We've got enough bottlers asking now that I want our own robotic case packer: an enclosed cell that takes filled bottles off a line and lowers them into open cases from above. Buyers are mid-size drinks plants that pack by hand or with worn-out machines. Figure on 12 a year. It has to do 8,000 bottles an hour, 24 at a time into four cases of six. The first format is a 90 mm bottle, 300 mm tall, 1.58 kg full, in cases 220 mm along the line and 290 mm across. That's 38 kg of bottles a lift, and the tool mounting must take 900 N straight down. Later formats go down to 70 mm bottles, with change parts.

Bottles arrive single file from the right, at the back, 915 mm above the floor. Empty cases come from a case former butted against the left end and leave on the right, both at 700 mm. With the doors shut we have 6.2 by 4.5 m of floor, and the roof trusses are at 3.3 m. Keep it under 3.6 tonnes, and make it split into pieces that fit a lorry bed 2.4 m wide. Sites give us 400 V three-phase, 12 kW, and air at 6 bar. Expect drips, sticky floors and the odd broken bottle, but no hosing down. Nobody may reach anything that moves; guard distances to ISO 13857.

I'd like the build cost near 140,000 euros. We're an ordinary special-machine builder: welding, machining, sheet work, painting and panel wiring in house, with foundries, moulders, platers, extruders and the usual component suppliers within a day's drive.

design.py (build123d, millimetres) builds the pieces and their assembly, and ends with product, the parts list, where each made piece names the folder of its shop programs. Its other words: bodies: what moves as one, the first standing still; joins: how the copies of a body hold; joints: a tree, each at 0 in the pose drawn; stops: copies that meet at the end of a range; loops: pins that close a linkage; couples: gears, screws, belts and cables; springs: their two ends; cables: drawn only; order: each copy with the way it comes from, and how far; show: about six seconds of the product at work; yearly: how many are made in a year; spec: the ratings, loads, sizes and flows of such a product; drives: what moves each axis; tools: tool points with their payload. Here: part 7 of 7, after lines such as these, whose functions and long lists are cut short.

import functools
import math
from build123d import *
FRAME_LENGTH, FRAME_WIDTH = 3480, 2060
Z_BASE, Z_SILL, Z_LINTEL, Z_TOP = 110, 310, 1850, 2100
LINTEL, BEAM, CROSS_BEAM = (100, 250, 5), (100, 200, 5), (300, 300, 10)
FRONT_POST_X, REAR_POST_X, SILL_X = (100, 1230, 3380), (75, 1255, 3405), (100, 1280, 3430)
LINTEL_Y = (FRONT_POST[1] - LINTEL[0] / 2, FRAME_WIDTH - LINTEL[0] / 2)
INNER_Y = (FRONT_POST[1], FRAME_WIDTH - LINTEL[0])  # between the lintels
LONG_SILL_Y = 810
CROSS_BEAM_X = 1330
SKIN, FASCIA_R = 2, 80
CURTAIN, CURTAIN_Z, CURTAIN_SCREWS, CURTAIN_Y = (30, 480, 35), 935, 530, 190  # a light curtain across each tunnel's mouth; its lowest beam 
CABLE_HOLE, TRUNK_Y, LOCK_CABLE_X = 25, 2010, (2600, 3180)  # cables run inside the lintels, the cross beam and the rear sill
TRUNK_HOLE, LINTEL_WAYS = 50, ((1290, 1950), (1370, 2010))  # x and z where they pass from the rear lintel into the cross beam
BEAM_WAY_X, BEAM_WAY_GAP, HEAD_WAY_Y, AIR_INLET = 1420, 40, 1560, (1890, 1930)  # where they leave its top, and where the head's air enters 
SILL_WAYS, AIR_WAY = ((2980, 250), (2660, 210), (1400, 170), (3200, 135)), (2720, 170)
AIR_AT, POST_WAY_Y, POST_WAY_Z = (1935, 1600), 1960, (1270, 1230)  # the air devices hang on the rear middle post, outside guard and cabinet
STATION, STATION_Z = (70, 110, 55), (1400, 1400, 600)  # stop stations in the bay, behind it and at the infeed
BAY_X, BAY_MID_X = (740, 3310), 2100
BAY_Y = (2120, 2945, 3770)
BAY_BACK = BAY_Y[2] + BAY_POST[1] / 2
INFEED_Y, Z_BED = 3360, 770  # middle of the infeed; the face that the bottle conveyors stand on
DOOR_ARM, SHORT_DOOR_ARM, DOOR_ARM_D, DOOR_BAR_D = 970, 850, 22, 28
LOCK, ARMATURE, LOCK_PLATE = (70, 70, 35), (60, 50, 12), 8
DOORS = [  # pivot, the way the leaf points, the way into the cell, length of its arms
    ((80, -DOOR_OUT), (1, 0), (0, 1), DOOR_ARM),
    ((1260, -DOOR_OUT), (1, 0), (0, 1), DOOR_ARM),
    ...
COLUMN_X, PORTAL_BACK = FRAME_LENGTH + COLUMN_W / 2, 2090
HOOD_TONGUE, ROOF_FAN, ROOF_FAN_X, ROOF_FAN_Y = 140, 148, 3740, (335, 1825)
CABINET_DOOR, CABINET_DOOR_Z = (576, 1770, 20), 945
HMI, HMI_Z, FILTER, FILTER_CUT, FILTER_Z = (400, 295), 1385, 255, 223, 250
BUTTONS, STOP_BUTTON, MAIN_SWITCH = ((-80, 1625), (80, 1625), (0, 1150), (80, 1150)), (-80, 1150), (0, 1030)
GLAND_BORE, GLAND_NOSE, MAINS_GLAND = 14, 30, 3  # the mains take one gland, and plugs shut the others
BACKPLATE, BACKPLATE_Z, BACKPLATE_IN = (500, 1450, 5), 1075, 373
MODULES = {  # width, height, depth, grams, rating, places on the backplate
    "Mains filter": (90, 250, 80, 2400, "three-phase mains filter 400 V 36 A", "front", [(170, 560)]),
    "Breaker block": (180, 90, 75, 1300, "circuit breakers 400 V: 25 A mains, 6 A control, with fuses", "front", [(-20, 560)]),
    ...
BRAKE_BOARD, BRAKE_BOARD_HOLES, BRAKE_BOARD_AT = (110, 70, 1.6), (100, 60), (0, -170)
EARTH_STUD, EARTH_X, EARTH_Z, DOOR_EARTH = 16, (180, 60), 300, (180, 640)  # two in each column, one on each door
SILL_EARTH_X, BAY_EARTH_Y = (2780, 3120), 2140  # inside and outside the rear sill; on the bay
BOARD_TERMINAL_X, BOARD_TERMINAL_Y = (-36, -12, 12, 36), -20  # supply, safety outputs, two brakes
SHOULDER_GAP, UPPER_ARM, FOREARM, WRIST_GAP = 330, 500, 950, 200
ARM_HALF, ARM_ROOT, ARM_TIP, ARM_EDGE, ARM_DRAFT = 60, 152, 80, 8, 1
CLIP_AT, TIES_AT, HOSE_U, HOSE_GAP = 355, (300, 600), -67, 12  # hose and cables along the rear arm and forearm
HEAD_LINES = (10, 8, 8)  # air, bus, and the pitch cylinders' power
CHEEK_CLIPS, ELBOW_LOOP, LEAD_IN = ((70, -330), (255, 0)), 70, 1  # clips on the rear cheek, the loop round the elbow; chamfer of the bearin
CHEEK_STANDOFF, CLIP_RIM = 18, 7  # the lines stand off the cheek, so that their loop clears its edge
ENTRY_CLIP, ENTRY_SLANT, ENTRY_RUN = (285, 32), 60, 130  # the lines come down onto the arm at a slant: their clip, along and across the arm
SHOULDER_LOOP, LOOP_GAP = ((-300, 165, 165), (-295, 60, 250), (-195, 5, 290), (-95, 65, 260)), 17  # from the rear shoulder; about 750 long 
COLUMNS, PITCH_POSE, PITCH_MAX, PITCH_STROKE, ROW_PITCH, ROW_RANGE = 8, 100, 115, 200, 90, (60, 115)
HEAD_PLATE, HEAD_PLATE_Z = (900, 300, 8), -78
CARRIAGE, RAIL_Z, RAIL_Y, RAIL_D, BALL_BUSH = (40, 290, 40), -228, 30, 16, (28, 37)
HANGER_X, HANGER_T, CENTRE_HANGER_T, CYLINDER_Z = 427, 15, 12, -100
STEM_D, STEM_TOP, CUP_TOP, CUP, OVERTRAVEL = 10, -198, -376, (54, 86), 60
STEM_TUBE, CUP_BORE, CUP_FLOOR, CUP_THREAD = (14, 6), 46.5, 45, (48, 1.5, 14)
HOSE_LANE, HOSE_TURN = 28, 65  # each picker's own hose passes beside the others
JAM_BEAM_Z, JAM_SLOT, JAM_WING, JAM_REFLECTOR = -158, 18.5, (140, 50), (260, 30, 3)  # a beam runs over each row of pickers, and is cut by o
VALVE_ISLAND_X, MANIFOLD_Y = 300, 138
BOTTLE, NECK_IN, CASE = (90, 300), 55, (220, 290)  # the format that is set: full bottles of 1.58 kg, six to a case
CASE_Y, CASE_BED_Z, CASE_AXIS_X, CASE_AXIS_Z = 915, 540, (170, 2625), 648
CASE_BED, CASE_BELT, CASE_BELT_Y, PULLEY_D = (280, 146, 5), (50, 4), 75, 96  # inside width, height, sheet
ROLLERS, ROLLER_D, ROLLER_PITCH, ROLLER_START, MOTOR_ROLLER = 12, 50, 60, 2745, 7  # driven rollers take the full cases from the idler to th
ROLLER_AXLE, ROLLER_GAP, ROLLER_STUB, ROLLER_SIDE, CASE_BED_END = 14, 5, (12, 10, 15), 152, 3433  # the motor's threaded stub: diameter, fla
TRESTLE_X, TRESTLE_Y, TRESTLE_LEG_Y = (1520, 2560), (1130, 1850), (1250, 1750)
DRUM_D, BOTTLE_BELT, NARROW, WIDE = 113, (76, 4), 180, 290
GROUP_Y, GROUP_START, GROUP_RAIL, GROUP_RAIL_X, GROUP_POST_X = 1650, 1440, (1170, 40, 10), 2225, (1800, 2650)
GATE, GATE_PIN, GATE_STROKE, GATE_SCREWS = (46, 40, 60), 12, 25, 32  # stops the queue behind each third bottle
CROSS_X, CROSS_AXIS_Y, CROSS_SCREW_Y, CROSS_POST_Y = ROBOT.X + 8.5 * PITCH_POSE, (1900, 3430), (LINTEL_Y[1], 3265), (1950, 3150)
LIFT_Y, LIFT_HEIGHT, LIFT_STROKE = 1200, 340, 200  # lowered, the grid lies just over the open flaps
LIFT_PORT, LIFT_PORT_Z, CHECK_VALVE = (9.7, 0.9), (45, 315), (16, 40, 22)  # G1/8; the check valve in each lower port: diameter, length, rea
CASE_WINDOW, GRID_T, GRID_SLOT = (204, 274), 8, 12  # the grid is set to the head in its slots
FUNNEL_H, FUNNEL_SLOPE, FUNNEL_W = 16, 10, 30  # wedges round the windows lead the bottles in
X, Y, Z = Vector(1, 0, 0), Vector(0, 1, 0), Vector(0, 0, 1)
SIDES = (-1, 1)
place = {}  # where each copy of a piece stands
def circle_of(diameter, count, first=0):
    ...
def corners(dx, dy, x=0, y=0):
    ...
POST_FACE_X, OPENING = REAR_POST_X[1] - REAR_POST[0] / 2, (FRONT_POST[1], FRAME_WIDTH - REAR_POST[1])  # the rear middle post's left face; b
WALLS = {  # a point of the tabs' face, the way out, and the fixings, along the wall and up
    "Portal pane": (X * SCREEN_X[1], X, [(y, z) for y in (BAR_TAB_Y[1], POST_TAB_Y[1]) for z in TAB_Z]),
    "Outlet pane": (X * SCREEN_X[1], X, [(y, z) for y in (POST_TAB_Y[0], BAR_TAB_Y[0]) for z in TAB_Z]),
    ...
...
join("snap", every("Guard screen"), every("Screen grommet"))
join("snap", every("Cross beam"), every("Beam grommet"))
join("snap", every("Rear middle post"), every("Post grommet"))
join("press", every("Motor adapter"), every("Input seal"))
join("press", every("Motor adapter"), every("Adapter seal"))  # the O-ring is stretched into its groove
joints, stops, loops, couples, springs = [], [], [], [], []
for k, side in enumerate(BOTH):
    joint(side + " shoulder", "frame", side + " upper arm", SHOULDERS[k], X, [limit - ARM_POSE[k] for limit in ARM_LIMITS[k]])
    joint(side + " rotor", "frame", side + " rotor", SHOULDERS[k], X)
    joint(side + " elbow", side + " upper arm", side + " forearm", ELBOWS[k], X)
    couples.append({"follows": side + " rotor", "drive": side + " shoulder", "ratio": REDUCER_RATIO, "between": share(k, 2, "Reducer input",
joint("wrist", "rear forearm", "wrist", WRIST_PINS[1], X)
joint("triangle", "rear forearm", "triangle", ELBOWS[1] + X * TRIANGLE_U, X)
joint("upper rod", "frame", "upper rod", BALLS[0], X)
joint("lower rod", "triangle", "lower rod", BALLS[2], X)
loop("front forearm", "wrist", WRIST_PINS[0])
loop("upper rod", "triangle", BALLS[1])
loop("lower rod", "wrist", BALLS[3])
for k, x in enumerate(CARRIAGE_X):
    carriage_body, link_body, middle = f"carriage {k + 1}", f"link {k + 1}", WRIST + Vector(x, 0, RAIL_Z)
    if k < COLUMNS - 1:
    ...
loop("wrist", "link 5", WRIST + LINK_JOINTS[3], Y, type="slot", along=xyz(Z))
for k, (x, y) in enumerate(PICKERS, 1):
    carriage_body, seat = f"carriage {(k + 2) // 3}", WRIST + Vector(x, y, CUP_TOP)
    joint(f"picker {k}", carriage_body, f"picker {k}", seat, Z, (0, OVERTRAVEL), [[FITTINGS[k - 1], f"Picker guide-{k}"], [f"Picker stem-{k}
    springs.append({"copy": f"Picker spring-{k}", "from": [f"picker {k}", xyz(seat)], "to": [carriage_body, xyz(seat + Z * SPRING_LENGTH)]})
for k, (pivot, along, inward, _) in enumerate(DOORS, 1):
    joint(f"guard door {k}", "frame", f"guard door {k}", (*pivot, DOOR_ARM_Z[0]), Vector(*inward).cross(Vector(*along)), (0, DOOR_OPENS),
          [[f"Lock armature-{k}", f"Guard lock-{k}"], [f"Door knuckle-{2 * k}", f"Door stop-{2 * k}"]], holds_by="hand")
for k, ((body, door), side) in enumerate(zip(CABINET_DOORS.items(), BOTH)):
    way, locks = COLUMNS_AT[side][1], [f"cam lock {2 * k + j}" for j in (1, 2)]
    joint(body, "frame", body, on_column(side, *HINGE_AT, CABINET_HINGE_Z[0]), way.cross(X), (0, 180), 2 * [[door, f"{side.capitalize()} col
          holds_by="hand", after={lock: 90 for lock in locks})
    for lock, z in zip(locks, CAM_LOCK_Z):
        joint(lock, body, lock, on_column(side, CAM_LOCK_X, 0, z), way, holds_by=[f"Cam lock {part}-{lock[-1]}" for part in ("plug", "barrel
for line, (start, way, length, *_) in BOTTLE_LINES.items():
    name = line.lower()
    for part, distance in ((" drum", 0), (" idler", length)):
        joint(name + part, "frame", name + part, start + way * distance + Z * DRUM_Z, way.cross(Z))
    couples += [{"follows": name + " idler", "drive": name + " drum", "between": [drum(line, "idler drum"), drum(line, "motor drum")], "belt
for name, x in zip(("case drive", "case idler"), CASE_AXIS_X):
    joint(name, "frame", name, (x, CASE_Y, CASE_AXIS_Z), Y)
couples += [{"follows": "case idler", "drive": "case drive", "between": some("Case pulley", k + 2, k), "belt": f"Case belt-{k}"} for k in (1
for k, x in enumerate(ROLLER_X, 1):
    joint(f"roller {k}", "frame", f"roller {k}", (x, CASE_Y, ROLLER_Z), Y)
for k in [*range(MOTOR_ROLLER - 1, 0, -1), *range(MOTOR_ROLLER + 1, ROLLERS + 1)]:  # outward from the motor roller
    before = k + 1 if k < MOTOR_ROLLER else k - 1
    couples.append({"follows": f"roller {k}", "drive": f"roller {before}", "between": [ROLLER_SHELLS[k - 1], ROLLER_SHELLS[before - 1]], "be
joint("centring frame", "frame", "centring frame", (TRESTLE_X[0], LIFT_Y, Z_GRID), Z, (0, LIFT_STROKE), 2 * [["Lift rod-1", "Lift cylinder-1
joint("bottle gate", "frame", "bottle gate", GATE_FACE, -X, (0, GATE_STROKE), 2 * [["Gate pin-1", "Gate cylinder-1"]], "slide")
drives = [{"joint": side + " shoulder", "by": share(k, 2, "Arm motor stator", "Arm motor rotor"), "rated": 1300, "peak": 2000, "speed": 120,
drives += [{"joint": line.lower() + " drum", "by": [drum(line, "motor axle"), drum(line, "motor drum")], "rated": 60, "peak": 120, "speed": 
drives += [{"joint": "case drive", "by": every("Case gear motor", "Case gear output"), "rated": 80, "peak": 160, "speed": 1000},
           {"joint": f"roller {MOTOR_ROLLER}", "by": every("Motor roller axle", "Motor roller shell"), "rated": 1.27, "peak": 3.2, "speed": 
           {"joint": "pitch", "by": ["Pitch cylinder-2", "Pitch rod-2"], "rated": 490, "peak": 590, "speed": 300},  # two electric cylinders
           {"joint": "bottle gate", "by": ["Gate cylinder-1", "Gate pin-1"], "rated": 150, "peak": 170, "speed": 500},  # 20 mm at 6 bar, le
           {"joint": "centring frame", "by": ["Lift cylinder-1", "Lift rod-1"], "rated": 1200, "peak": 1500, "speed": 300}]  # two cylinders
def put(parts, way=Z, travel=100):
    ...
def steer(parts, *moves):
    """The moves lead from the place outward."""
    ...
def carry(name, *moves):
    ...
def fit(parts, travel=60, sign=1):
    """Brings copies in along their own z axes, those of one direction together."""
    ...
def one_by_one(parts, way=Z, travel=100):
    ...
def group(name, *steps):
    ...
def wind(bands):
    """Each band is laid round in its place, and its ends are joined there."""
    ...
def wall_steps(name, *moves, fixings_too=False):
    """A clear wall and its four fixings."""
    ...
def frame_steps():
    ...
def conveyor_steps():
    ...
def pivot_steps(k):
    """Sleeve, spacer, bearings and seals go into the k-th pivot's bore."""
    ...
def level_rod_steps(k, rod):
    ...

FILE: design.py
def robot_steps():
    steps = group("bracket", put(every("Bracket back")), put(every("Bracket cheek"), X), put(every("Bracket front"), X), put(every("Cheek cable clip"), Y))
    steps += put(every("Pad dowel"), X) + put(["@bracket"], X) + fit(every("Bracket screw"))
    drive = put(every("Robot plate")) + put(every("Plate dowel"), -X)
    for k in (0, 1):
        drive += group(f"reducer {k + 1}", put(share(k, 2, "Reducer case", "Reducer output", "Reducer input", "Reducer bearing", "Reducer seal")),
                       put(share(k, 2, "Arm dowel"), X))  # on the bench, an anvil backs the output through the open case
        drive += put([f"@reducer {k + 1}"], -X) + fit(share(k, 2, "Reducer screw"), 120)
        drive += group(f"adapter {k + 1}", put(share(k, 2, "Motor adapter")), put(share(k, 2, "Adapter seal", "Input seal"), X, 30)) + put([f"@adapter {k + 1}"], -X) + fit(share(k, 2, "Adapter screw"))
        drive += group(f"motor {k + 1}", put(share(k, 2, *["Arm motor " + part for part in ("housing", "stator", "rotor", "brake", "encoder", "bearing")])), put(share(k, 2, "Motor key"), Z, 150))
        drive += put([f"@motor {k + 1}"], -X) + fit(share(k, 2, "Motor screw"), 280)
    steps += group("drive plate", drive) + put(["@drive plate"], X, 450) + fit(every("Plate screw")) + put(every("Level post"), X) + fit(every("Post screw"))
    for k, side in enumerate(BOTH):
        steps += group(side + " upper arm", put(share(k, 2, "Upper arm")), pivot_steps(k), put(every("Arm cable clip"), -X) if side == "rear" else []) + put([f"@{side} upper arm"], X)
    steps += fit(every("Arm washer"), 130) + fit(every("Arm screw"), 170) + fit(every("Cap spacer"), 150) + fit(every("Arm cap")) + fit(every("Arm cap screw"), 160) + put(some("Pivot pin", 1) + every("Triangle pin"), X, 250)
    for k, (_, way) in enumerate(FOREARM_RODS):
        clips = put(some("Forearm cable clip", 1), -way, 350) + put(some("Forearm cable clip", 2), way, 350) if k == 2 else []
        steps += group(f"forearm rod {k + 1}", put(share(k, 4, "Forearm tube")), clips, put(some("Forearm eye", 2 * k + 1), -way), put(some("Forearm eye", 2 * k + 2), way), put(share(k, 4, "Eye pin"), X))
        steps += carry(f"forearm rod {k + 1}", X * SIDES[k % 2] * 120, *([Z * -500, Y * -2000] if k == 0 else []))
    steps += group("wrist", put(every("Wrist block")), put(every("Wrist dowel"), -Z), pivot_steps(2), pivot_steps(3)) + put(["@wrist"], -Z, 150) + put(some("Pivot pin", 2, 3), X, 250)
    for k in range(len(place["Pivot cap"])):
        way_in = [Plane(place["Pivot cap"][k]).z_dir * 63] + ([Z * 300] if k == 2 else [Z * -400, Y * -2000])
        steps += steer(some("Pivot cap", k + 1), *way_in) + steer(some("Pivot screw", k + 1), *way_in)
    steps += put(every("Triangle spacer", "Lever pillar"), X)
    steps += group("levelling link", put(every("Elbow triangle")), put(every("Triangle outer ring", "Triangle inner ring"), X),
                   fit(some("Rod spacer", 3)), level_rod_steps(1, "Lower level rod"), put(["@lower level rod"], -X), put(some("Rod spacer", 4), X), put(every("Wrist lever"), X), fit(some("Rod screw", 3, 4)))
    steps += put(["@levelling link"], X) + fit(every("Lever washer")) + fit(every("Lever screw"), 150) + fit(every("Triangle cap")) + fit(some("Pivot screw", 8)) + fit(some("Rod spacer", 1, 2))
    return steps + level_rod_steps(0, "Upper level rod") + put(["@upper level rod"], X) + fit(some("Rod screw", 1, 2))


def head_steps():
    head = put(every("Head plate")) + put(every("Centring ring")) + group("tool flange", put(every("Tool flange")), put(every("Head dowel"), -Z)) + put(["@tool flange"]) + fit(every("Head screw"))
    head += put(every("Centre hanger"), -Z) + put(every("Air manifold"), -Z)
    for k, side in enumerate(SIDES):
        head += group(f"pitch cylinder {k + 1}", put(share(k, 2, "Pitch cylinder", "Pitch rod")), put(share(k, 2, "Nose bracket"), X * side, 250)) + put([f"@pitch cylinder {k + 1}"], X * side, 400)
    head += fit(some("Hanger screw", 1, 2, 3, 4, 5, 6, 11, 12)) + put(every("Head rail"), X, 500)
    for k in (3, 2, 1, 0, 4, 5, 6, 7):
        mine = lambda name: share(k, COLUMNS, name)
        head += group(f"carriage {k + 1}", put([CARRIAGES[k]]), put(mine("Ball bush"), X), put(mine("Picker guide"), -Z), put(mine("Picker nut")), put(mine("Picker stem"), -Z, 250),
                      put(mine("Picker elbow")), put(mine("Picker spring"), -Z, 200), put(mine("Picker cup"), -Z),
                      *[put(share(3 * k + row, len(PICKERS), "Picker cage", "Picker sleeve"), -Z) for row in range(len(ROWS))])
        head += put([f"@carriage {k + 1}"], X * SIDES[k // 4], 500)
    head += put(some("End hanger", 1), -X) + put(some("End hanger", 2), X) + fit(some("Hanger screw", 7, 8, 9, 10)) + fit(every("Rail screw"))
    head += put(every("Inner link", "Link spacer"), -Y) + put(every("Outer link"), -Y) + put(every("Short link pin", "Long link pin"), -Y) + fit(every("Link nut"), 12)
    head += put(every("Centring fork"), -Y) + fit(every("Fork screw")) + put(every("Valve island")) + fit(every("Island screw"))
    head += fit(every("Jam sensor"), 60, -1) + fit(every("Sensor nut"), 12) + fit(every("Jam reflector"))
    return group("head", head) + carry("head", Z * -30, Y * -2000) + steer(every("Tool screw"), Z * -520, X * -2400)


def cabinet_steps():
    steps = put(every("Roof fan")) + fit(every("Fan screw")) + fit(every("Gland")) + fit(every("Gland nut"), 450) + fit(every("Gland plug"))
    for k, (side, kind) in enumerate(zip(BOTH, ("Control", "Drive"))):
        way, door = COLUMNS_AT[side][1], kind + " door"
        board = fit(every("Board standoff")) + fit(every("Brake board")) + fit(every("Board screw")) if side == "front" else []
        steps += group(kind.lower() + " backplate", put(every(kind + " backplate")), fit(every(*[name for name in MODULES if MODULES[name][5] == side])), fit(every(kind + " module screw")), board)
        steps += put([f"@{kind.lower()} backplate"], way, 450) + fit(share(k, 2, "Backplate screw"), 400)
        panel = (fit(every("Touch screen", "Push button", "Stop button", "Switch handle")) + fit(every("Button contacts", "Stop contacts", "Main switch"), 60, -1) + fit(share(0, 3, "Bezel screw"))) if side == "front" else []
        steps += group(door.lower(), put(every(door)), fit(some("Earth stud", k + 5)), put(every("Cable tie plate"), Y) if side == "front" else [],
                       fit(share(k, 2, "Air filter")), fit(share(k + 1, 3, "Bezel screw")), panel,
                       fit(share(k, 2, "Cam lock barrel", "Cam lock plug")), fit(share(k, 2, "Cam lock nut"), 40, -1), fit(share(k, 2, "Cam lock cam"), 40, -1))
        steps += carry(door.lower(), X * 15, way * 200)
        for j in (2 * k, 2 * k + 1):  # the halves are welded to door and column before painting, and the door is lifted on to their pins
            steps += put(share(j, 4, "Hinge pin half", "Hinge eye half"), way)
        steps += wind(share(k, 2, "Door seal"))  # after all welding, the strip is laid round the open door, off its roll
    return steps


def guard_steps():
    steps = fit(every("Side pane")) + fit(every("Pane sleeve")[4 * len(WALLS):-6]) + fit(every("Side pane screw"))
    steps += wall_steps("Front inlet pane", X * -200, Y * -1200) + wall_steps("Rear inlet pane", X * -330, Y * 1300, Z * 2000) + wall_steps("Gap pane", Y * -150, X * -1400, fixings_too=True)
    steps += steer(every("Tunnel"), Z * 600, X * -150, Z * 1000) + fit(every("Tunnel washer")) + fit(every("Tunnel screw"))
    steps += fit(every("Air service unit", "Lift valve", "Stop station")) + fit(every("Air module screw", "Station screw"))
    for k, room in enumerate((120, 170)):
        steps += steer(every(*CURTAINS[k]), X * -room, Z * 1500) + steer(share(k, 2, "Curtain screw"), X * -room, Z * 1500)
        steps += fit(share(k, 2, "Muting lamp")) + steer(share(k, 2, "Lamp nut"), X * -300 * SIDES[k], Y * -1400)
    steps += one_by_one(every("Guard lock"), -Z)
    for k, (_, along, inward, arm) in enumerate(DOORS):
        mine, ex, ey = lambda *names: share(k, len(DOORS), *names), Vector(*along), Vector(*inward)
        steps += fit(mine("Lock screw"))
        steps += group(f"guard door {k + 1}", put(mine("Door bar")), *[put([standoff], Z * s, 400) for standoff, s in zip(mine("Bar standoff"), SIDES)], put(DOOR_ARMS[2 * k:2 * k + 2], -ex),
                       put(mine("Door standoff")[1::2], -ex, 950), put(mine("Door standoff")[::2], -ex, 200), put(mine("Door knuckle"), -ex), put(mine("Door bush"), -Z),
                       put(mine("Glass washer"), ey), put([DOOR_PANES[k]], ey), put(mine("Door pane sleeve"), ey), put(mine("Door pane screw"), ey),
                       put(mine("Armature sleeve"), -ey), put(mine("Armature buffer"), ey), put(mine("Lock armature"), ey), fit(mine("Armature screw")))
        steps += carry(f"guard door {k + 1}", ex * (6 if arm == DOOR_ARM else 20), ey * -200) + put(mine("Hinge screw"), Z, 80)
    return steps


order = frame_steps() + conveyor_steps() + robot_steps() + head_steps() + cabinet_steps() + guard_steps()

# ---------------------------------------------------------------- Cables and hoses
# Rails: 400 V three-phase, 25 A, from the works through gland, terminal rail, main switch, breakers and filter; from there by both contactors in series to the drive breakers,
#        16 A for each arm drive (4 x 2.5), 6 A for each belt drive (4 x 1) and 6 A for the actuator supply. The arm drives' DC links are joined, so that both brake into the one resistor.
#        24 V control, 20 A (13.2 used), from the power supply to the fuse block's eight ways, fuse and load: motion controller and touch panel 4 A (2.1); safety controller with
#        contactor coils, dump valve and brake relays 4 A (1.0); locks, curtains and lamps 4 A (2.0); brakes 4 A (2.2); I/O with valves, sensors and the head's logic 4 A (1.7);
#        logic of the seven drives 6 A (3.5, 2 x 1.5); each fan 1 A (0.35). No motor hangs on this rail but the fans'.
#        24 V actuators, 20 A, from the actuator supply behind both contactors: pitch cylinders 10 A (2 x 3.8, 2 x 2.5), motor roller 6 A (2.4, 5 at the start).
#        Air at 6 bar: the works' hose is plugged into the service unit, on the rear middle post. Only wires run in the cabinets.
#        Earth from the terminal rail's bar to the portal, and from there to both doors, the frame and the bay; each motor's cable carries its own.
# Arm motors (9 A, 22 A peak): one arm drive each, by a 4 x 2.5 + 2 x 1 motor and brake cable and an encoder cable, inside the rear lintel and the cross beam.
#        Every lead has its plug at the motor and ferrules at the drive, and is drawn in by that end, on a wire left in the tube.
# Brakes: the drives' brake outputs are fed from the brake board, whose two force-guided relays in series are held and read back by the safety controller.
# Drum motors (2 A) and case gear motor (3.5 A): one belt drive each, by a hybrid 4 x 0.75 cable with encoder pair, inside the rear sill.
# Stop button, stop stations, guard locks and light curtains: two-channel inputs of the safety controller, in two chains. It has the drives brake to rest, takes their torque off,
#        and drops the brakes, the dump valve and the contactors, which cut every drive, the pitch cylinders and the motor roller too. The grippers' check valve keeps the bottles,
#        and a piloted check valve in each lift cylinder's lower port keeps the centring frame where it is. The locks let go 2 s after both contactors are read back open.
#        After a bay door was open, the station inside and then one outside must be reset.
# Muting, shown by the lamps: the inlet's beams cross behind its curtain, which is muted only while both are cut and the belts index, for 2.5 s at most.
#        The outlet's both lie inside the guard. Its curtain stands 700 from the lugs, over rollers that a hand can stall.
# Valve island's node: bus and logic of the pitch cylinders, and the three jam sensors. A cut beam stops the arm within 27 of the 41 that the picker has left, and takes it up again.
# Touch panel, buttons, I/O block and drives: motion controller. The drives' 24 V is looped from one to the next beside the bus.
# The left end, with its lugs, is coupled to the machine that forms the cases. The line's own conveyor stands in the portal, against the outlet pane and level with the rollers;
#        the belts index only once the last full case has left the outlet's beams.
cables = []
POWER, SIGNAL, EARTH, AIR = "black rubber", "dark grey plastic", "green plastic", "#56585c plastic"
LANE = {"front": 200, "rear": BACKPLATE_IN - BACKPLATE[2] - PORTAL_BACK + TRUNK_Y, "post": 150}  # cables run this far before the backplates


def cable(d, finish, *parts):
    """Runs straight from spot to spot and round each corner. A spot is a point of the frame, or (body, point)."""
    spots = [(s[0], Vector(s[1])) if isinstance(s, tuple) and len(s) == 2 else ("frame", Vector(s)) for part in parts for s in part]
    legs = [b - a for (_, a), (_, b) in zip(spots, spots[1:])]
    through = [(*spots[0], legs[0])]
    for k, ((body, corner), before, after) in enumerate(zip(spots[1:], legs, legs[1:])):
        room = min(before.length * (0.95 if k == 0 else 0.48), after.length * (0.95 if k == len(legs) - 2 else 0.48))
        reach = min(room, max(4 * d * math.tan(math.radians(before.get_angle(after)) / 2), d))
        through += [(body, corner - before.normalized() * reach, before), (body, corner + after.normalized() * reach, after)]
    through.append((*spots[-1], legs[-1]))
    cables.append({"d": d, "finish": finish, "through": [[body, [round(c, 1) for c in p], xyz(way.normalized())] for body, p, way in through]})


def leave(name, k=1, shift=0):
    """From a module's terminal strip out to where the cables run."""
    _, h, deep, _, _, side, spots = MODULES[name]
    x, y = spots[k - 1]
    return [on_backplate(side, x + shift, y + 14 - h / 2, height).position for height in (deep + 10, LANE[side])]


def enter(name, k=1, shift=0):
    return leave(name, k, shift)[::-1]


def board_terminal(k):
    return [on_backplate("front", BRAKE_BOARD_AT[0] + BOARD_TERMINAL_X[k], BRAKE_BOARD_AT[1] + BOARD_TERMINAL_Y, height).position for height in (25 + BRAKE_BOARD[2], LANE["front"])]


def in_column(side, x, z):
    return on_column(side, x, BACKPLATE[2] - BACKPLATE_IN + LANE[side], z)


def over_portal(k):
    """From the front column through the hood into the rear one."""
    x = 70 + 17 * k
    return [in_column("front", x, 1780), in_column("front", x, 2030), in_column("rear", x, 2030), in_column("rear", x, 1780)]


def from_door(x, z, behind, drop=0, side="front"):
    """From the back of a device on a cabinet door, and across the hinge."""
    door = [(x, CABINET_DOOR[2] - behind, z), (x, -120, z), (220, -120, z - 100 - drop)]
    return ([(list(CABINET_DOORS)[BOTH.index(side)], on_column(side, *p)) for p in door]
            + [in_column(side, 220, z - 300 - drop), in_column(side, 60, z - 300 - drop)])


def earth_stud(k, *past):
    return [(place["Earth stud"][k - 1] * Pos(0, 0, EARTH_STUD + d)).position for d in past]


def from_gland(k):
    return [GLANDS[k] - Y * 30, Vector(GLANDS[k].X, TRUNK_Y, GLANDS[k].Z), Vector(GLANDS[k].X, TRUNK_Y, 400)]


def out_of_beam(k, z):
    """Along the inside of the cross beam at a height, and out of its k-th grommet."""
    x, y = BEAM_WAYS[k]
    return [(x, y + 200, z), (x, y, z), (x, y, Z_LINTEL + CROSS_BEAM[1] + 70)]


def through_lintel(k):
    """From the rear column through lintel and cross beam."""
    (x, z), (i, j), rise = LINTEL_WAYS[k // 3], circle_of(22, 3)[k % 3], 16 * k - 200
    return [in_column("rear", rise, 1780), in_column("rear", rise, z + j), (x + i, TRUNK_Y, z + j), (x + i, INNER_Y[1] - 90, z + j)] + out_of_beam(k, z + j)


def through_post(way, k):
    """The k-th line from the air devices into the rear middle post, down it and into the rear sill."""
    (i, j), z, x = circle_of(11, 3)[k], SILL_WAYS[1][1] + 11 * (2 * way - 1), REAR_POST_X[1] + 20 * (1 - 2 * way)
    return [(POST_FACE_X - 70, POST_WAY_Y + i, POST_WAY_Z[way] + j), (x, POST_WAY_Y + i, POST_WAY_Z[way] + j), (x, TRUNK_Y + i, z + j), (x + 150, TRUNK_Y + i, z + j)]


def out_of_sill(k):
    (x, z), (i, j) = AIR_WAY, circle_of(11, 3)[k]
    return [(x + i, TRUNK_Y + i, z + j), (x + i, INNER_Y[1] - 70, z + j)]


def through_sill(way, k):
    """The k-th of the cables that share a hole, until it is clear of the sill."""
    (x, z), (i, j) = SILL_WAYS[way], corners(10, 10)[k]
    drop = COLUMN_X - 200 + 40 * way + 10 * k
    return [(drop, TRUNK_Y + i, 420), (drop, TRUNK_Y + i, z + j), (x + i, TRUNK_Y + i, z + j), (x + i, INNER_Y[1] - 70, z + j)]


def lock_plug(k, *past):
    return [(place["Guard lock"][k - 1] * Pos(0, LOCK[1] / 2 + 14 + d, 12)).position for d in past]


def drum_lead(line, z):
    """Up beside the bed, and into the gland on a drum motor's axle."""
    start, way, _, inside, *_ = BOTTLE_LINES[line]
    gland, bend = (start + Z.cross(way) * (inside / 2 + AXLE_END + out) + Z * DRUM_Z for out in (12, 62))
    return [(bend.X, bend.Y, z), bend, gland]


def station_plug(k, *past):
    return [(place["Stop station"][k - 1] * Pos(STATION[0] / 2 + d, 0, STATION[2] / 2)).position for d in past]


def sensor_plug(k):
    return [(place["Photo eye"][k - 1] * Pos(0, 0, z)).position for z in (-90, -55)]


def on_wrist(*spots):
    return [("wrist", WRIST + Vector(*p)) for p in spots]


cable(14, POWER, from_gland(MAINS_GLAND - 1), over_portal(9)[::-1], enter("Terminal rail", 1, 130))
cable(14, POWER, leave("Terminal rail", 1, -120), from_door(MAIN_SWITCH[0] + 10, MAIN_SWITCH[1], SKIN + 75)[::-1])
cable(14, POWER, from_door(MAIN_SWITCH[0] - 10, MAIN_SWITCH[1], SKIN + 75, 20), enter("Breaker block", 1, -50))
cable(12, POWER, leave("Breaker block", 1, 50), enter("Mains filter", 1, -15))
cable(8, POWER, leave("Breaker block"), enter("Power supply", 1, -25))
cable(12, POWER, leave("Mains filter", 1, 15), over_portal(8), enter("Contactor", 1, 12))
cable(12, POWER, leave("Contactor", 1, -12), enter("Contactor", 2, 12))
cable(12, POWER, leave("Contactor", 2, -12), enter("Drive breakers", 1, -80))
for k in (1, 2):
    cable(12, POWER, leave("Drive breakers", 1, 20 * k - 75), enter("Arm drive", k, -34))
cable(10, POWER, leave("Arm drive", 1, 22), enter("Arm drive", 2, 20))  # DC link
cable(8, POWER, leave("Arm drive", 2, 32), enter("Braking resistor"))
for k in (1, 2, 3, 4, 5):
    cable(8, POWER, leave("Drive breakers", 1, 20 * k - 25), enter("Belt drive", k, -11))
cable(8, POWER, leave("Drive breakers", 1, 88), enter("Actuator supply", 1, 36))
cable(5, SIGNAL, leave("IO block", 1, 45), enter("Actuator supply", 1, -36))
for k in (1, 2, 3, 4):
    cable(6, SIGNAL, leave("Belt drive", k, 19), enter("Belt drive", k + 1, -19))
cable(6, SIGNAL, leave("Arm drive", 2, -38), enter("Arm drive", 1, 10))
cable(6, SIGNAL, leave("Arm drive", 1, 38), enter("Belt drive", 1, -19))
cable(5, SIGNAL, leave("Contactor", 2, 18), through_sill(1, 0)[:2], through_post(1, 0)[::-1], enter("Air service unit", 1, -20))
cable(8, SIGNAL, leave("Power supply", 1, 25), enter("Fuse block", 1, -48))
FUSE_WAYS = [leave("Fuse block", 1, 12 * k - 36) for k in range(8)]
for way, target in zip(FUSE_WAYS, (enter("Motion controller", 1, -50), enter("Safety controller", 1, 28), enter("Safety controller", 1, -34), board_terminal(0)[::-1],
                                   over_portal(7) + enter("IO block", 1, 100), over_portal(-1) + enter("Arm drive", 2, -28))):
    cable(6, SIGNAL, way, target)
cable(6, SIGNAL, leave("Motion controller", 1, 50), enter("Safety controller", 1, -28))
cable(6, SIGNAL, leave("Motion controller", 1, 30), over_portal(0), enter("Arm drive", 2, 10))
cable(6, SIGNAL, leave("Motion controller", 1, 10), over_portal(1), enter("IO block", 1, 80))
cable(6, SIGNAL, leave("Safety controller", 1, -20), board_terminal(1)[::-1])
cable(6, SIGNAL, leave("Safety controller", 1, 20), over_portal(6), enter("Contactor", 1))
cable(6, SIGNAL, leave("Safety controller", 1, 12), over_portal(5), enter("Contactor", 2))
cable(6, SIGNAL, from_door(*STOP_BUTTON, SKIN + 58), enter("Safety controller", 1, -12))
cable(8, SIGNAL, from_door(0, HMI_Z, 50), enter("Motion controller", 1, -30))
for k, (x, z) in enumerate(BUTTONS):
    cable(5, SIGNAL, from_door(x, z, SKIN + 45, 10 + 10 * k), enter("Motion controller", 1, 6 * k - 20))
cable(6, EARTH, leave("Terminal rail", 1, EARTH_X[0]), [in_column("front", EARTH_X[0], EARTH_Z)], earth_stud(1, 0))
for k, side in enumerate(BOTH):
    cable(6, EARTH, from_door(*DOOR_EARTH, SKIN + EARTH_STUD, DOOR_EARTH[1] - EARTH_Z - 300, side), earth_stud(2 * k + 2, 0))
cable(6, EARTH, earth_stud(3, 0, 120), [(COLUMN_X - 150, TRUNK_Y - 100, 420)], through_sill(1, 1), earth_stud(7, 54, 0))
cable(6, EARTH, earth_stud(8, 0, BAY_EARTH_Y - FRAME_WIDTH - EARTH_STUD), earth_stud(9, 0))
for k, y in enumerate(ROOF_FAN_Y):
    cable(5, SIGNAL, FUSE_WAYS[6 + k], [in_column("front", 20 * k - 40, 1780), in_column("front", 20 * k - 40, 2000), (ROOF_FAN_X + 48, y, 2000), (ROOF_FAN_X + 48, y, Z_TOP + SKIN - 40)])
for k, shoulder in enumerate(SHOULDERS):
    cable(6, SIGNAL, board_terminal(2 + k), over_portal(2 + k), enter("Arm drive", k + 1, -20))
    for j, (d, plug) in enumerate(zip((12, 8), MOTOR_PLUGS)):
        cable(d, (POWER, SIGNAL)[j], leave("Arm drive", k + 1, -10 * j), through_lintel(2 * k + j), [(MOTORS[k] * Pos(0, -reach, plug)).position for reach in (260, 117)])
FRONT_LOCK_WAY, BAY_LOCK_WAY = (LOCK_CABLE_X[0], LINTEL_Y[0]), (LOCK_CABLE_X[1], TRUNK_Y)
cable(6, SIGNAL, leave("Safety controller", 1, -4), [in_column("front", -200, 1780), in_column("front", -200, 1975), (*FRONT_LOCK_WAY, 1975), (*FRONT_LOCK_WAY, LOCK_Z + 12)], lock_plug(3, 65, 0))
cable(6, SIGNAL, leave("Safety controller", 1, 4), over_portal(4)[:2], [(FRAME_LENGTH + 100, TRUNK_Y + 20, 2030), (LOCK_CABLE_X[1] + 60, TRUNK_Y + 20, 2030), (*BAY_LOCK_WAY, 1930), (*BAY_LOCK_WAY, LOCK_Z + 12)], lock_plug(6, 103, 0))
for first, second, past in ((3, 2, 50), (2, 1, 143), (5, 4, 50)):
    cable(6, SIGNAL, lock_plug(first, 0, past), lock_plug(second, past, 0))
cable(6, SIGNAL, lock_plug(6, 0, 80), [(BAY_X[1] - 100, BAY_Y[2] - 100, LOCK_Z + 12)], lock_plug(5, 80, 0))
CURTAIN_TOP = [(place["Light curtain"][0] * Pos(0, -CURTAIN[1] / 2 - rise, 25)).position for rise in (150, 0)]
CURTAIN_FEET = [(place["Inlet curtain"][0] * Pos(0, CURTAIN[1] / 2 + drop, 25)).position for drop in (CURTAIN_Z - CURTAIN[1] / 2 - Z_SILL - 10, 0)]
cable(6, SIGNAL, lock_plug(1, 0, 137), [(FRONT_POST_X[1] - 110, OPENING[0] + 20, z) for z in (LOCK_Z - 100, Z_SILL + 10)], [(FRONT_POST_X[1] - 110, CURTAIN_FEET[0].Y, Z_SILL + 10)], CURTAIN_FEET)
cable(6, SIGNAL, lock_plug(3, 0, 137), [(CURTAIN_TOP[0].X, OPENING[0] + 20, z) for z in (LOCK_Z + 12, CURTAIN_TOP[0].Z)], CURTAIN_TOP)
for lock, lamp in zip((2, 3), place["Muting lamp"]):
    stud = [(lamp * Pos(0, 0, z)).position for z in (-40, -12)]
    cable(5, SIGNAL, lock_plug(lock, 0, 151), [(stud[0].X, y, LOCK_Z + 12) for y in (OPENING[0] + 36, stud[0].Y)], stud)
BAY_TRUNK = [(x, y, LOCK_Z + 12) for x, y in ((BAY_X[0] + 100, BAY_Y[2] - 100), (BAY_X[0] + 100, FRAME_WIDTH + STATION[2] / 2))]
cable(6, SIGNAL, lock_plug(4, 0, 80), BAY_TRUNK, [(station_plug(1, 40)[0].X, BAY_TRUNK[1][1], LOCK_Z + 12)], station_plug(1, 40, 0))
BACK_X = station_plug(2, 40)[0].X - 31  # between the middle post and the door's edge
cable(6, SIGNAL, lock_plug(4, 0, 30), [(BACK_X, y, LOCK_Z + 12) for y in (BAY_Y[2] - 10, BAY_BACK + STATION[2] / 2)], station_plug(2, 71, 0))
cable(6, SIGNAL, lock_plug(6, 0, 50), [(BAY_X[1] - 80, BAY_Y[1] - 70, z) for z in (LOCK_Z - 60, Z_BEAM + 6)],
      [(CROSS_X, y, Z_BEAM + 6) for y in (INFEED_Y - 300, INFEED_Y)], [(LEAD_X[1] + 7, y, Z_BEAM + 6) for y in (INFEED_Y, INFEED_Y + 220)], station_plug(3, 60, 0))
for line, drive, lane, side in (("Infeed", 1, 0, -5), ("Link", 5, 2, 5)):  # round the cross leg, under the cross bed and inside the beam
    x, beside, lead = CROSS_X + side, CROSS_X + side + 65, drum_lead(line, Z_BEAM - 3)
    cable(8, POWER, leave("Belt drive", drive), through_sill(0, lane), [(u, y, Z_BEAM - 3) for u, y in ((beside, INNER_Y[1] - 70), (beside, 2200), (x, 2400), (x, INFEED_Y - 8 * side), (lead[0][0], INFEED_Y - 8 * side))], lead)
cable(8, POWER, leave("Belt drive", 2), through_sill(0, 1), drum_lead("Cross", 400))
cable(8, POWER, leave("Belt drive", 3), through_sill(2, 3), drum_lead("Grouping", 400))
GEAR_PLUG = [(place["Case gear motor"][0] * Pos(0, -235, GEAR_W + past)).position for past in (90, 26)]
cable(8, POWER, leave("Belt drive", 4), through_sill(2, 0), [(SILL_WAYS[2][0], 1800, 95), (SILL_WAYS[2][0], LONG_SILL_Y, 95), (CASE_AXIS_X[0], LONG_SILL_Y, 95), (CASE_AXIS_X[0], GEAR_PLUG[0].Y, 95)], GEAR_PLUG)
ROLLER_LEAD = [(place["Motor roller axle"][0] * Pos(0, 0, CASE_BED[0] / 2 + ROLLER_STUB[2] + past)).position for past in (60, 0)]
cable(6, POWER, leave("Actuator supply", 1, -12), through_sill(3, 0), [(x, y, 400) for x, y in ((SILL_WAYS[3][0] - 5, INNER_Y[1] - 70), tuple(ROLLER_LEAD[0])[:2])], ROLLER_LEAD)
for k, (way, lane) in enumerate(((2, 1), (2, 2), (0, 3), (3, 3)), 1):
    plug = sensor_plug(k)
    between = [[(1420, 1800, 340), (1420, 1400, 340), (plug[0].X, 1400, 420), (plug[0].X, 1220, 480)], [(1420, 1890, 400), (plug[0].X, 1890, 400)], [(2660, 1890, 700), (2660, plug[0].Y, 740)],
               [(SILL_WAYS[3][0] + 5, 1890, 430), (plug[0].X, plug[0].Y, 430)]]
    cable(5, SIGNAL, leave("IO block", 1, -20 * k), through_sill(way, lane), between[k - 1], plug)

cable(5, SIGNAL, leave("IO block", 1, 60), through_sill(1, 3)[:2], through_post(1, 1)[::-1], enter("Lift valve", 1, 45))
cable(5, SIGNAL, leave("IO block", 1, -100), through_sill(1, 2), [(TRESTLE_X[1] + 145, LIFT_Y, z) for z in (230, Z_BED + 170)], [(TRESTLE_X[1] + LIFT_HALF, LIFT_Y, Z_BED + 170)])
cable(6, AIR, leave("Lift valve", 1, 25), through_post(0, 2), out_of_sill(2), [(GATE_FACE.X + 190, y, z) for y, z in ((INNER_Y[1] - 100, 400), (GATE_FACE.Y, GATE_FACE.Z))], [GATE_FACE + X * GATE[2]])
cable(8, AIR, leave("Air service unit", 1, 20), enter("Lift valve"))
LIFT_UP, LIFT_DOWN = (Z_BED + z for z in LIFT_PORT_Z)  # the ports that raise and lower the frame
CHECK_X = [x + LIFT_HALF + CHECK_VALVE[1] / 2 for x in TRESTLE_X]
cable(8, AIR, leave("Lift valve", 1, -20), through_post(0, 0), out_of_sill(0), [(CHECK_X[1], LIFT_Y, z) for z in (230, LIFT_UP - CHECK_VALVE[2])])
cable(8, AIR, [(x, LIFT_Y + y, LIFT_UP) for x, reach in zip(CHECK_X[::-1], ((CHECK_VALVE[2], 58), (58, CHECK_VALVE[2]))) for y in reach])  # the last port is plugged
cable(8, AIR, leave("Lift valve", 1, -40), through_post(0, 1), out_of_sill(1), [(TRESTLE_X[1] + 132, LIFT_Y, z) for z in (230, LIFT_DOWN)], [(TRESTLE_X[1] + LIFT_HALF, LIFT_Y, LIFT_DOWN)])
cable(8, AIR, [(TRESTLE_X[1] - LIFT_HALF, LIFT_Y, LIFT_DOWN), (TRESTLE_X[1] - 132, LIFT_Y, LIFT_DOWN), (TRESTLE_X[1] - 132, LIFT_Y, Z_BED - 30),
               (TRESTLE_X[0] + 132, LIFT_Y, Z_BED - 30), (TRESTLE_X[0] + 132, LIFT_Y, LIFT_DOWN), (TRESTLE_X[0] + LIFT_HALF, LIFT_Y, LIFT_DOWN)])
for x in TRESTLE_X:  # the air that lowers the frame opens each check valve
    cable(4, AIR, [(x + LIFT_HALF, LIFT_Y - 15, LIFT_DOWN), (x + 118, LIFT_Y - 15, LIFT_DOWN), (x + 118, LIFT_Y - 15, LIFT_UP + 80), (x + 118, LIFT_Y, LIFT_UP), (x + LIFT_HALF + CHECK_VALVE[1], LIFT_Y, LIFT_UP)])
HEAD_AIR = leave("Air service unit", 1, 50) + [(POST_FACE_X - LANE["post"], *AIR_INLET), (CROSS_BEAM_X, *AIR_INLET)] + out_of_beam(6, AIR_INLET[1])
MOTOR_END, OVER_PLATE = PITCH_STROKE + 64 + PITCH_MOTOR[1] - NOSE_X, HEAD_TOP + 13  # the pitch cylinders' power plugs look along x, under the plate's windows
HEAD_LANE = 188  # the three lines reach the head behind the wrist
HEAD_ENDS = [[(x, y, -40), (x, ISLAND_Y + ISLAND[1] / 2, HEAD_TOP + 16)] for x, y in ((VALVE_ISLAND_X - 20, HEAD_LANE - HOSE_GAP), (VALVE_ISLAND_X, HEAD_LANE))]
HEAD_ENDS += [[(-260, HEAD_LANE + HOSE_GAP, -40), (-260, RAIL_Y + 7, -40), (-260, RAIL_Y + 7, CYLINDER_Z), (-MOTOR_END, RAIL_Y + 7, CYLINDER_Z)]]
HEAD_SOURCES = (HEAD_AIR, leave("IO block", 1, 30) + through_lintel(4), leave("Actuator supply", 1, 12) + through_lintel(5))
LOOP_MIDDLE = (place["Cheek cable clip"][1].position + place["Arm cable clip"][0].position) / 2
for k, (d, finish, source) in enumerate(zip(HEAD_LINES, (AIR, SIGNAL, POWER), HEAD_SOURCES)):  # up the rear cheek, in a free loop over the shoulder, and along the rear arm to the head
    side, u = (k - 1) * HOSE_GAP, X * HOSE_U
    cheek = [(clip * Pos(CHEEK_STANDOFF, side, z)).position for clip in place["Cheek cable clip"] for z in (-35, 60)]
    arch = [spot + (spot - LOOP_MIDDLE).normalized() * (k - 1) * LOOP_GAP for spot in (SHOULDERS[1] + Vector(p) for p in SHOULDER_LOOP)]
    slant = math.radians(ENTRY_SLANT)
    to_middle = ENTRY_CLIP[1] / math.sin(slant) - side * math.tan(slant / 2)  # from the entry clip to where the line turns along the arm
    entry = [("rear upper arm", (place["Arm cable clip"][0] * Pos(-HOSE_U - ARM_HALF, side, z)).position) for z in (-ENTRY_RUN, to_middle)]
    arm = [("rear upper arm", SHOULDERS[1] + u + ARM_WAYS[1] * r + X.cross(ARM_WAYS[1]) * (side + out)) for r, out in ((CLIP_AT + 35, 0), (UPPER_ARM, ELBOW_LOOP))]
    forearm = [("rear forearm", ELBOWS[1] + u + FOREARM_WAYS[1] * r + X.cross(FOREARM_WAYS[1]) * (side + out)) for r, out in ((-ELBOW_LOOP / 2, ELBOW_LOOP), (100, ELBOW_LOOP), (TIES_AT[0] - 50, 0), (760, 0))]
    cable(d, finish, source, cheek, arch, entry, arm, forearm, on_wrist((-60, HEAD_LANE + side, -40), *HEAD_ENDS[k]))
cable(6, POWER, on_wrist((-MOTOR_END, RAIL_Y - 7, CYLINDER_Z), (-235, RAIL_Y - 7, CYLINDER_Z), (-235, RAIL_Y - 7, OVER_PLATE), (-235, -110, OVER_PLATE),  # on to the other cylinder
                         (235, -110, OVER_PLATE), (235, -RAIL_Y, OVER_PLATE), (235, -RAIL_Y, CYLINDER_Z), (MOTOR_END, -RAIL_Y, CYLINDER_Z)))
for y in ROWS:  # from each jam sensor
    plug, lane, z = HANGER_X + HANGER_T + 55, ISLAND_Y + y / 4, HEAD_TOP + 20
    cable(5, SIGNAL, on_wrist((plug, y, JAM_BEAM_Z), (plug + 25, y, JAM_BEAM_Z), (plug + 25, lane, z), (VALVE_ISLAND_X + ISLAND[0] / 2, lane, z)))
PORT_Y, PORT_Z = MANIFOLD_Y + MANIFOLD[1] / 2 + 8, HEAD_PLATE_Z - MANIFOLD[2] / 2
cable(8, AIR, on_wrist((VALVE_ISLAND_X + 40, ISLAND_Y + ISLAND[1] / 2, HEAD_TOP + 16), (VALVE_ISLAND_X + 40, 190, HEAD_TOP + 16), (VALVE_ISLAND_X - 20, 190, PORT_Z), (VALVE_ISLAND_X - 20, PORT_Y, PORT_Z)))
for k, ((x, y), port) in enumerate(zip(PICKERS, PORT_X)):  # a loop of hose for each picker, long enough for its overtravel and the pitch
    column_no, row = divmod(k, len(ROWS))
    outlet, z, turn = place["Picker elbow"][k], STEM_TOP + HOSE_RUN + (12 if row == 0 else 0), PORT_Y + 45
    start = [(f"picker {k + 1}", (outlet * Pos(0, reach, HOSE_RUN)).position) for reach in (15, HOSE_LANE / math.sin(math.radians(HOSE_TURN)))]
    lane = [(f"carriage {column_no + 1}", WRIST + Vector(x + HOSE_SIDES[column_no] * HOSE_LANE, y + 70, z))] if y != ROWS[-1] else []
    cable(6, AIR, start, lane, [(f"carriage {column_no + 1}", WRIST + Vector(port, turn, z))], on_wrist((port, turn, PORT_Z), (port, PORT_Y, PORT_Z)))
for s in SIDES:  # bus and logic of each pitch cylinder
    (x, y), along = (HOSE_HOLE[0] if s > 0 else VALVE_ISLAND_X - 40, s * HOSE_HOLE[1]), s * (NOSE_X - PITCH_STROKE - 64 - PITCH_MOTOR[1] / 2)
    start = (VALVE_ISLAND_X - ISLAND[0] / 2, y, HEAD_TOP + 18) if s > 0 else (x, ISLAND_Y - ISLAND[1] / 2, HEAD_TOP + 18)
    cable(6, SIGNAL, on_wrist(start, (x, y, HEAD_TOP + 18), (x, y, CYLINDER_Z), (along, y, CYLINDER_Z), (along, s * (RAIL_Y + PITCH_MOTOR[0] / 2), CYLINDER_Z)))

# ---------------------------------------------------------------- One cycle: 24 bottles are picked from the grouping belt and lowered into four cases
# Meanwhile, eight times over, the grouping belt steps on, the gate opens, the lane pushes three bottles into a pocket, and the gate shuts.
# The lane overfeeds by half: it slips under the queue, then slows to land it softly. Gate and step wait for the eye that sees the first bottle at the fence.
# Once a cycle the belt steps twice, so that an empty pocket parts group from group. The head picks while the belt stands, and has left before the next group comes under it.
# A cycle takes 9.6 s: 9000 bottles an hour of this format.
HANG = BOTTLE[1] - NECK_IN - MOUTH_Z  # from the wrist to the bottles' bases
PICK_Z, PLACE_Z, CARRY_Z = Z_TRANSFER + BOTTLE_BELT[1] + HANG, CASE_TOP + 4 + HANG, Z_GRID + GRID_T + FUNNEL_H + 20 + HANG
SPREAD = (CASE[0] / 2 - PITCH_POSE) * (COLUMNS - 1) / 2
STEP_TIME, DOUBLE_STEP, LANE_FEED = {1: 0.36, 2: 0.54}, 5, 400  # seconds for one pocket and for two; the beats before the double step; the lane's travel a column
BEAT = ((-0.08, 0, 0), (0, 0.02, 1), (0.56, 0.86, 1), (0.76, 0.98, 1), (0.82, 1, 0))  # seconds from the step's end, part of the lane's travel, gate open
WAY_Y, NECK_Z, ABOVE_Z = 1220, PICK_Z + NECK_IN + 15, PICK_Z + 130  # the head reaches its full height before the grid
PATH = [(0, WRIST.Y, WRIST.Z), (0.36, GROUP_Y, NECK_Z), (0.62, GROUP_Y, PICK_Z), (0.92, GROUP_Y, PICK_Z), (1.18, GROUP_Y, PICK_Z + 40), (1.54, GROUP_Y, ABOVE_Z),  # seconds, y, z
        (2.36, WAY_Y, CARRY_Z), (3.28, CASE_Y, CARRY_Z), (4.72, CASE_Y, PLACE_Z), (5, CASE_Y, PLACE_Z), (5.9, CASE_Y, CARRY_Z), (7, WAY_Y, CARRY_Z), (8.18, GROUP_Y, ABOVE_Z),
        (8.8, WRIST.Y, WRIST.Z)]
TIMES = {"pitch": [(2.36, 0), (3.28, SPREAD), (5.9, SPREAD), (7, 0)], "centring frame": [(5.08, 0), (5.9, LIFT_STROKE), (8.18, LIFT_STROKE), (9.36, 0)],
         "case drive": [(5.9, 0), (8.18, math.degrees(CASE_STEP / (PULLEY_D / 2)))], f"roller {MOTOR_ROLLER}": [(5.9, 0), (9.56, 6700)]}  # the rollers run at 0.8 m/s
STEPS, FEEDS = [(0, 0)], [(0, 0, 0)]  # seconds and pockets; seconds, the lane's travel and the gate's
for k in range(COLUMNS):
    pockets, (start, done) = 2 if k == DOUBLE_STEP else 1, STEPS[-1]
    stands = start + STEP_TIME[pockets]
    STEPS += [(round(stands + wait, 2), done + pockets) for wait in (0, BEAT[-1][0])]
    FEEDS += [(round(stands + wait, 2), (k + part) * LANE_FEED, gate * GATE_STROKE) for wait, part, gate in BEAT]


def value_at(time, keys):
    """Runs straight from key to key: (seconds, values)."""
    before, after = ([keys[0]] + [key for key in keys if key[0] <= time])[-1], ([key for key in keys if key[0] > time] + [keys[-1]])[0]
    part = (time - before[0]) / (after[0] - before[0]) if after[0] > before[0] else 0
    return [a + (b - a) * part for a, b in zip(before[1:], after[1:])]


def pose_at(time):
    (pockets,), (travel, gate) = value_at(time, STEPS), value_at(time, FEEDS)
    drums = {line.lower() + " drum": math.degrees(2 * (pockets * PITCH_POSE if line == "Grouping" else travel) / (DRUM_D + BOTTLE_BELT[1])) for line in BOTTLE_LINES}
    others = {name: value_at(time, keys)[0] for name, keys in TIMES.items()}
    return {name: round(value, 1) for name, value in {**moves_to(*value_at(time, PATH)), **others, **drums, "bottle gate": gate}.items()}


KEY_TIMES = sorted({key[0] for keys in (PATH, STEPS, FEEDS, *TIMES.values()) for key in keys})
show = [{"move": pose_at(time), "seconds": round(time - before, 2), "steady": True} for before, time in zip(KEY_TIMES, KEY_TIMES[1:])]

product = {
    "name": "Robotic bottle case packer", "yearly": 12, "pieces": pieces, "bodies": bodies, "joins": joins, "joints": joints, "stops": stops, "loops": loops,
    "couples": couples, "springs": springs, "cables": cables, "drives": drives, "order": order, "show": show,
    "tools": [{"on": "Tool flange-1", "at": xyz(WRIST + Z * MOUTH_Z), "payload_kg": 38}],
    "spec": {"grams": 3_000_000, "volts": 400, "watts": 12000,
             "loads": [{"on": "Tool flange-1", "newtons": 900, "way": xyz(-Z)}],
             "flows": [{"of": "air", "bar": 2.5, "bore": 4, "in": xyz(WRIST + Vector(*PICKERS[2], STEM_TOP + HOSE_RUN) + Y * 10), "out": xyz(WRIST + Vector(*PICKERS[2], CUP_TOP - CUP_FLOOR + 5))}]},
}
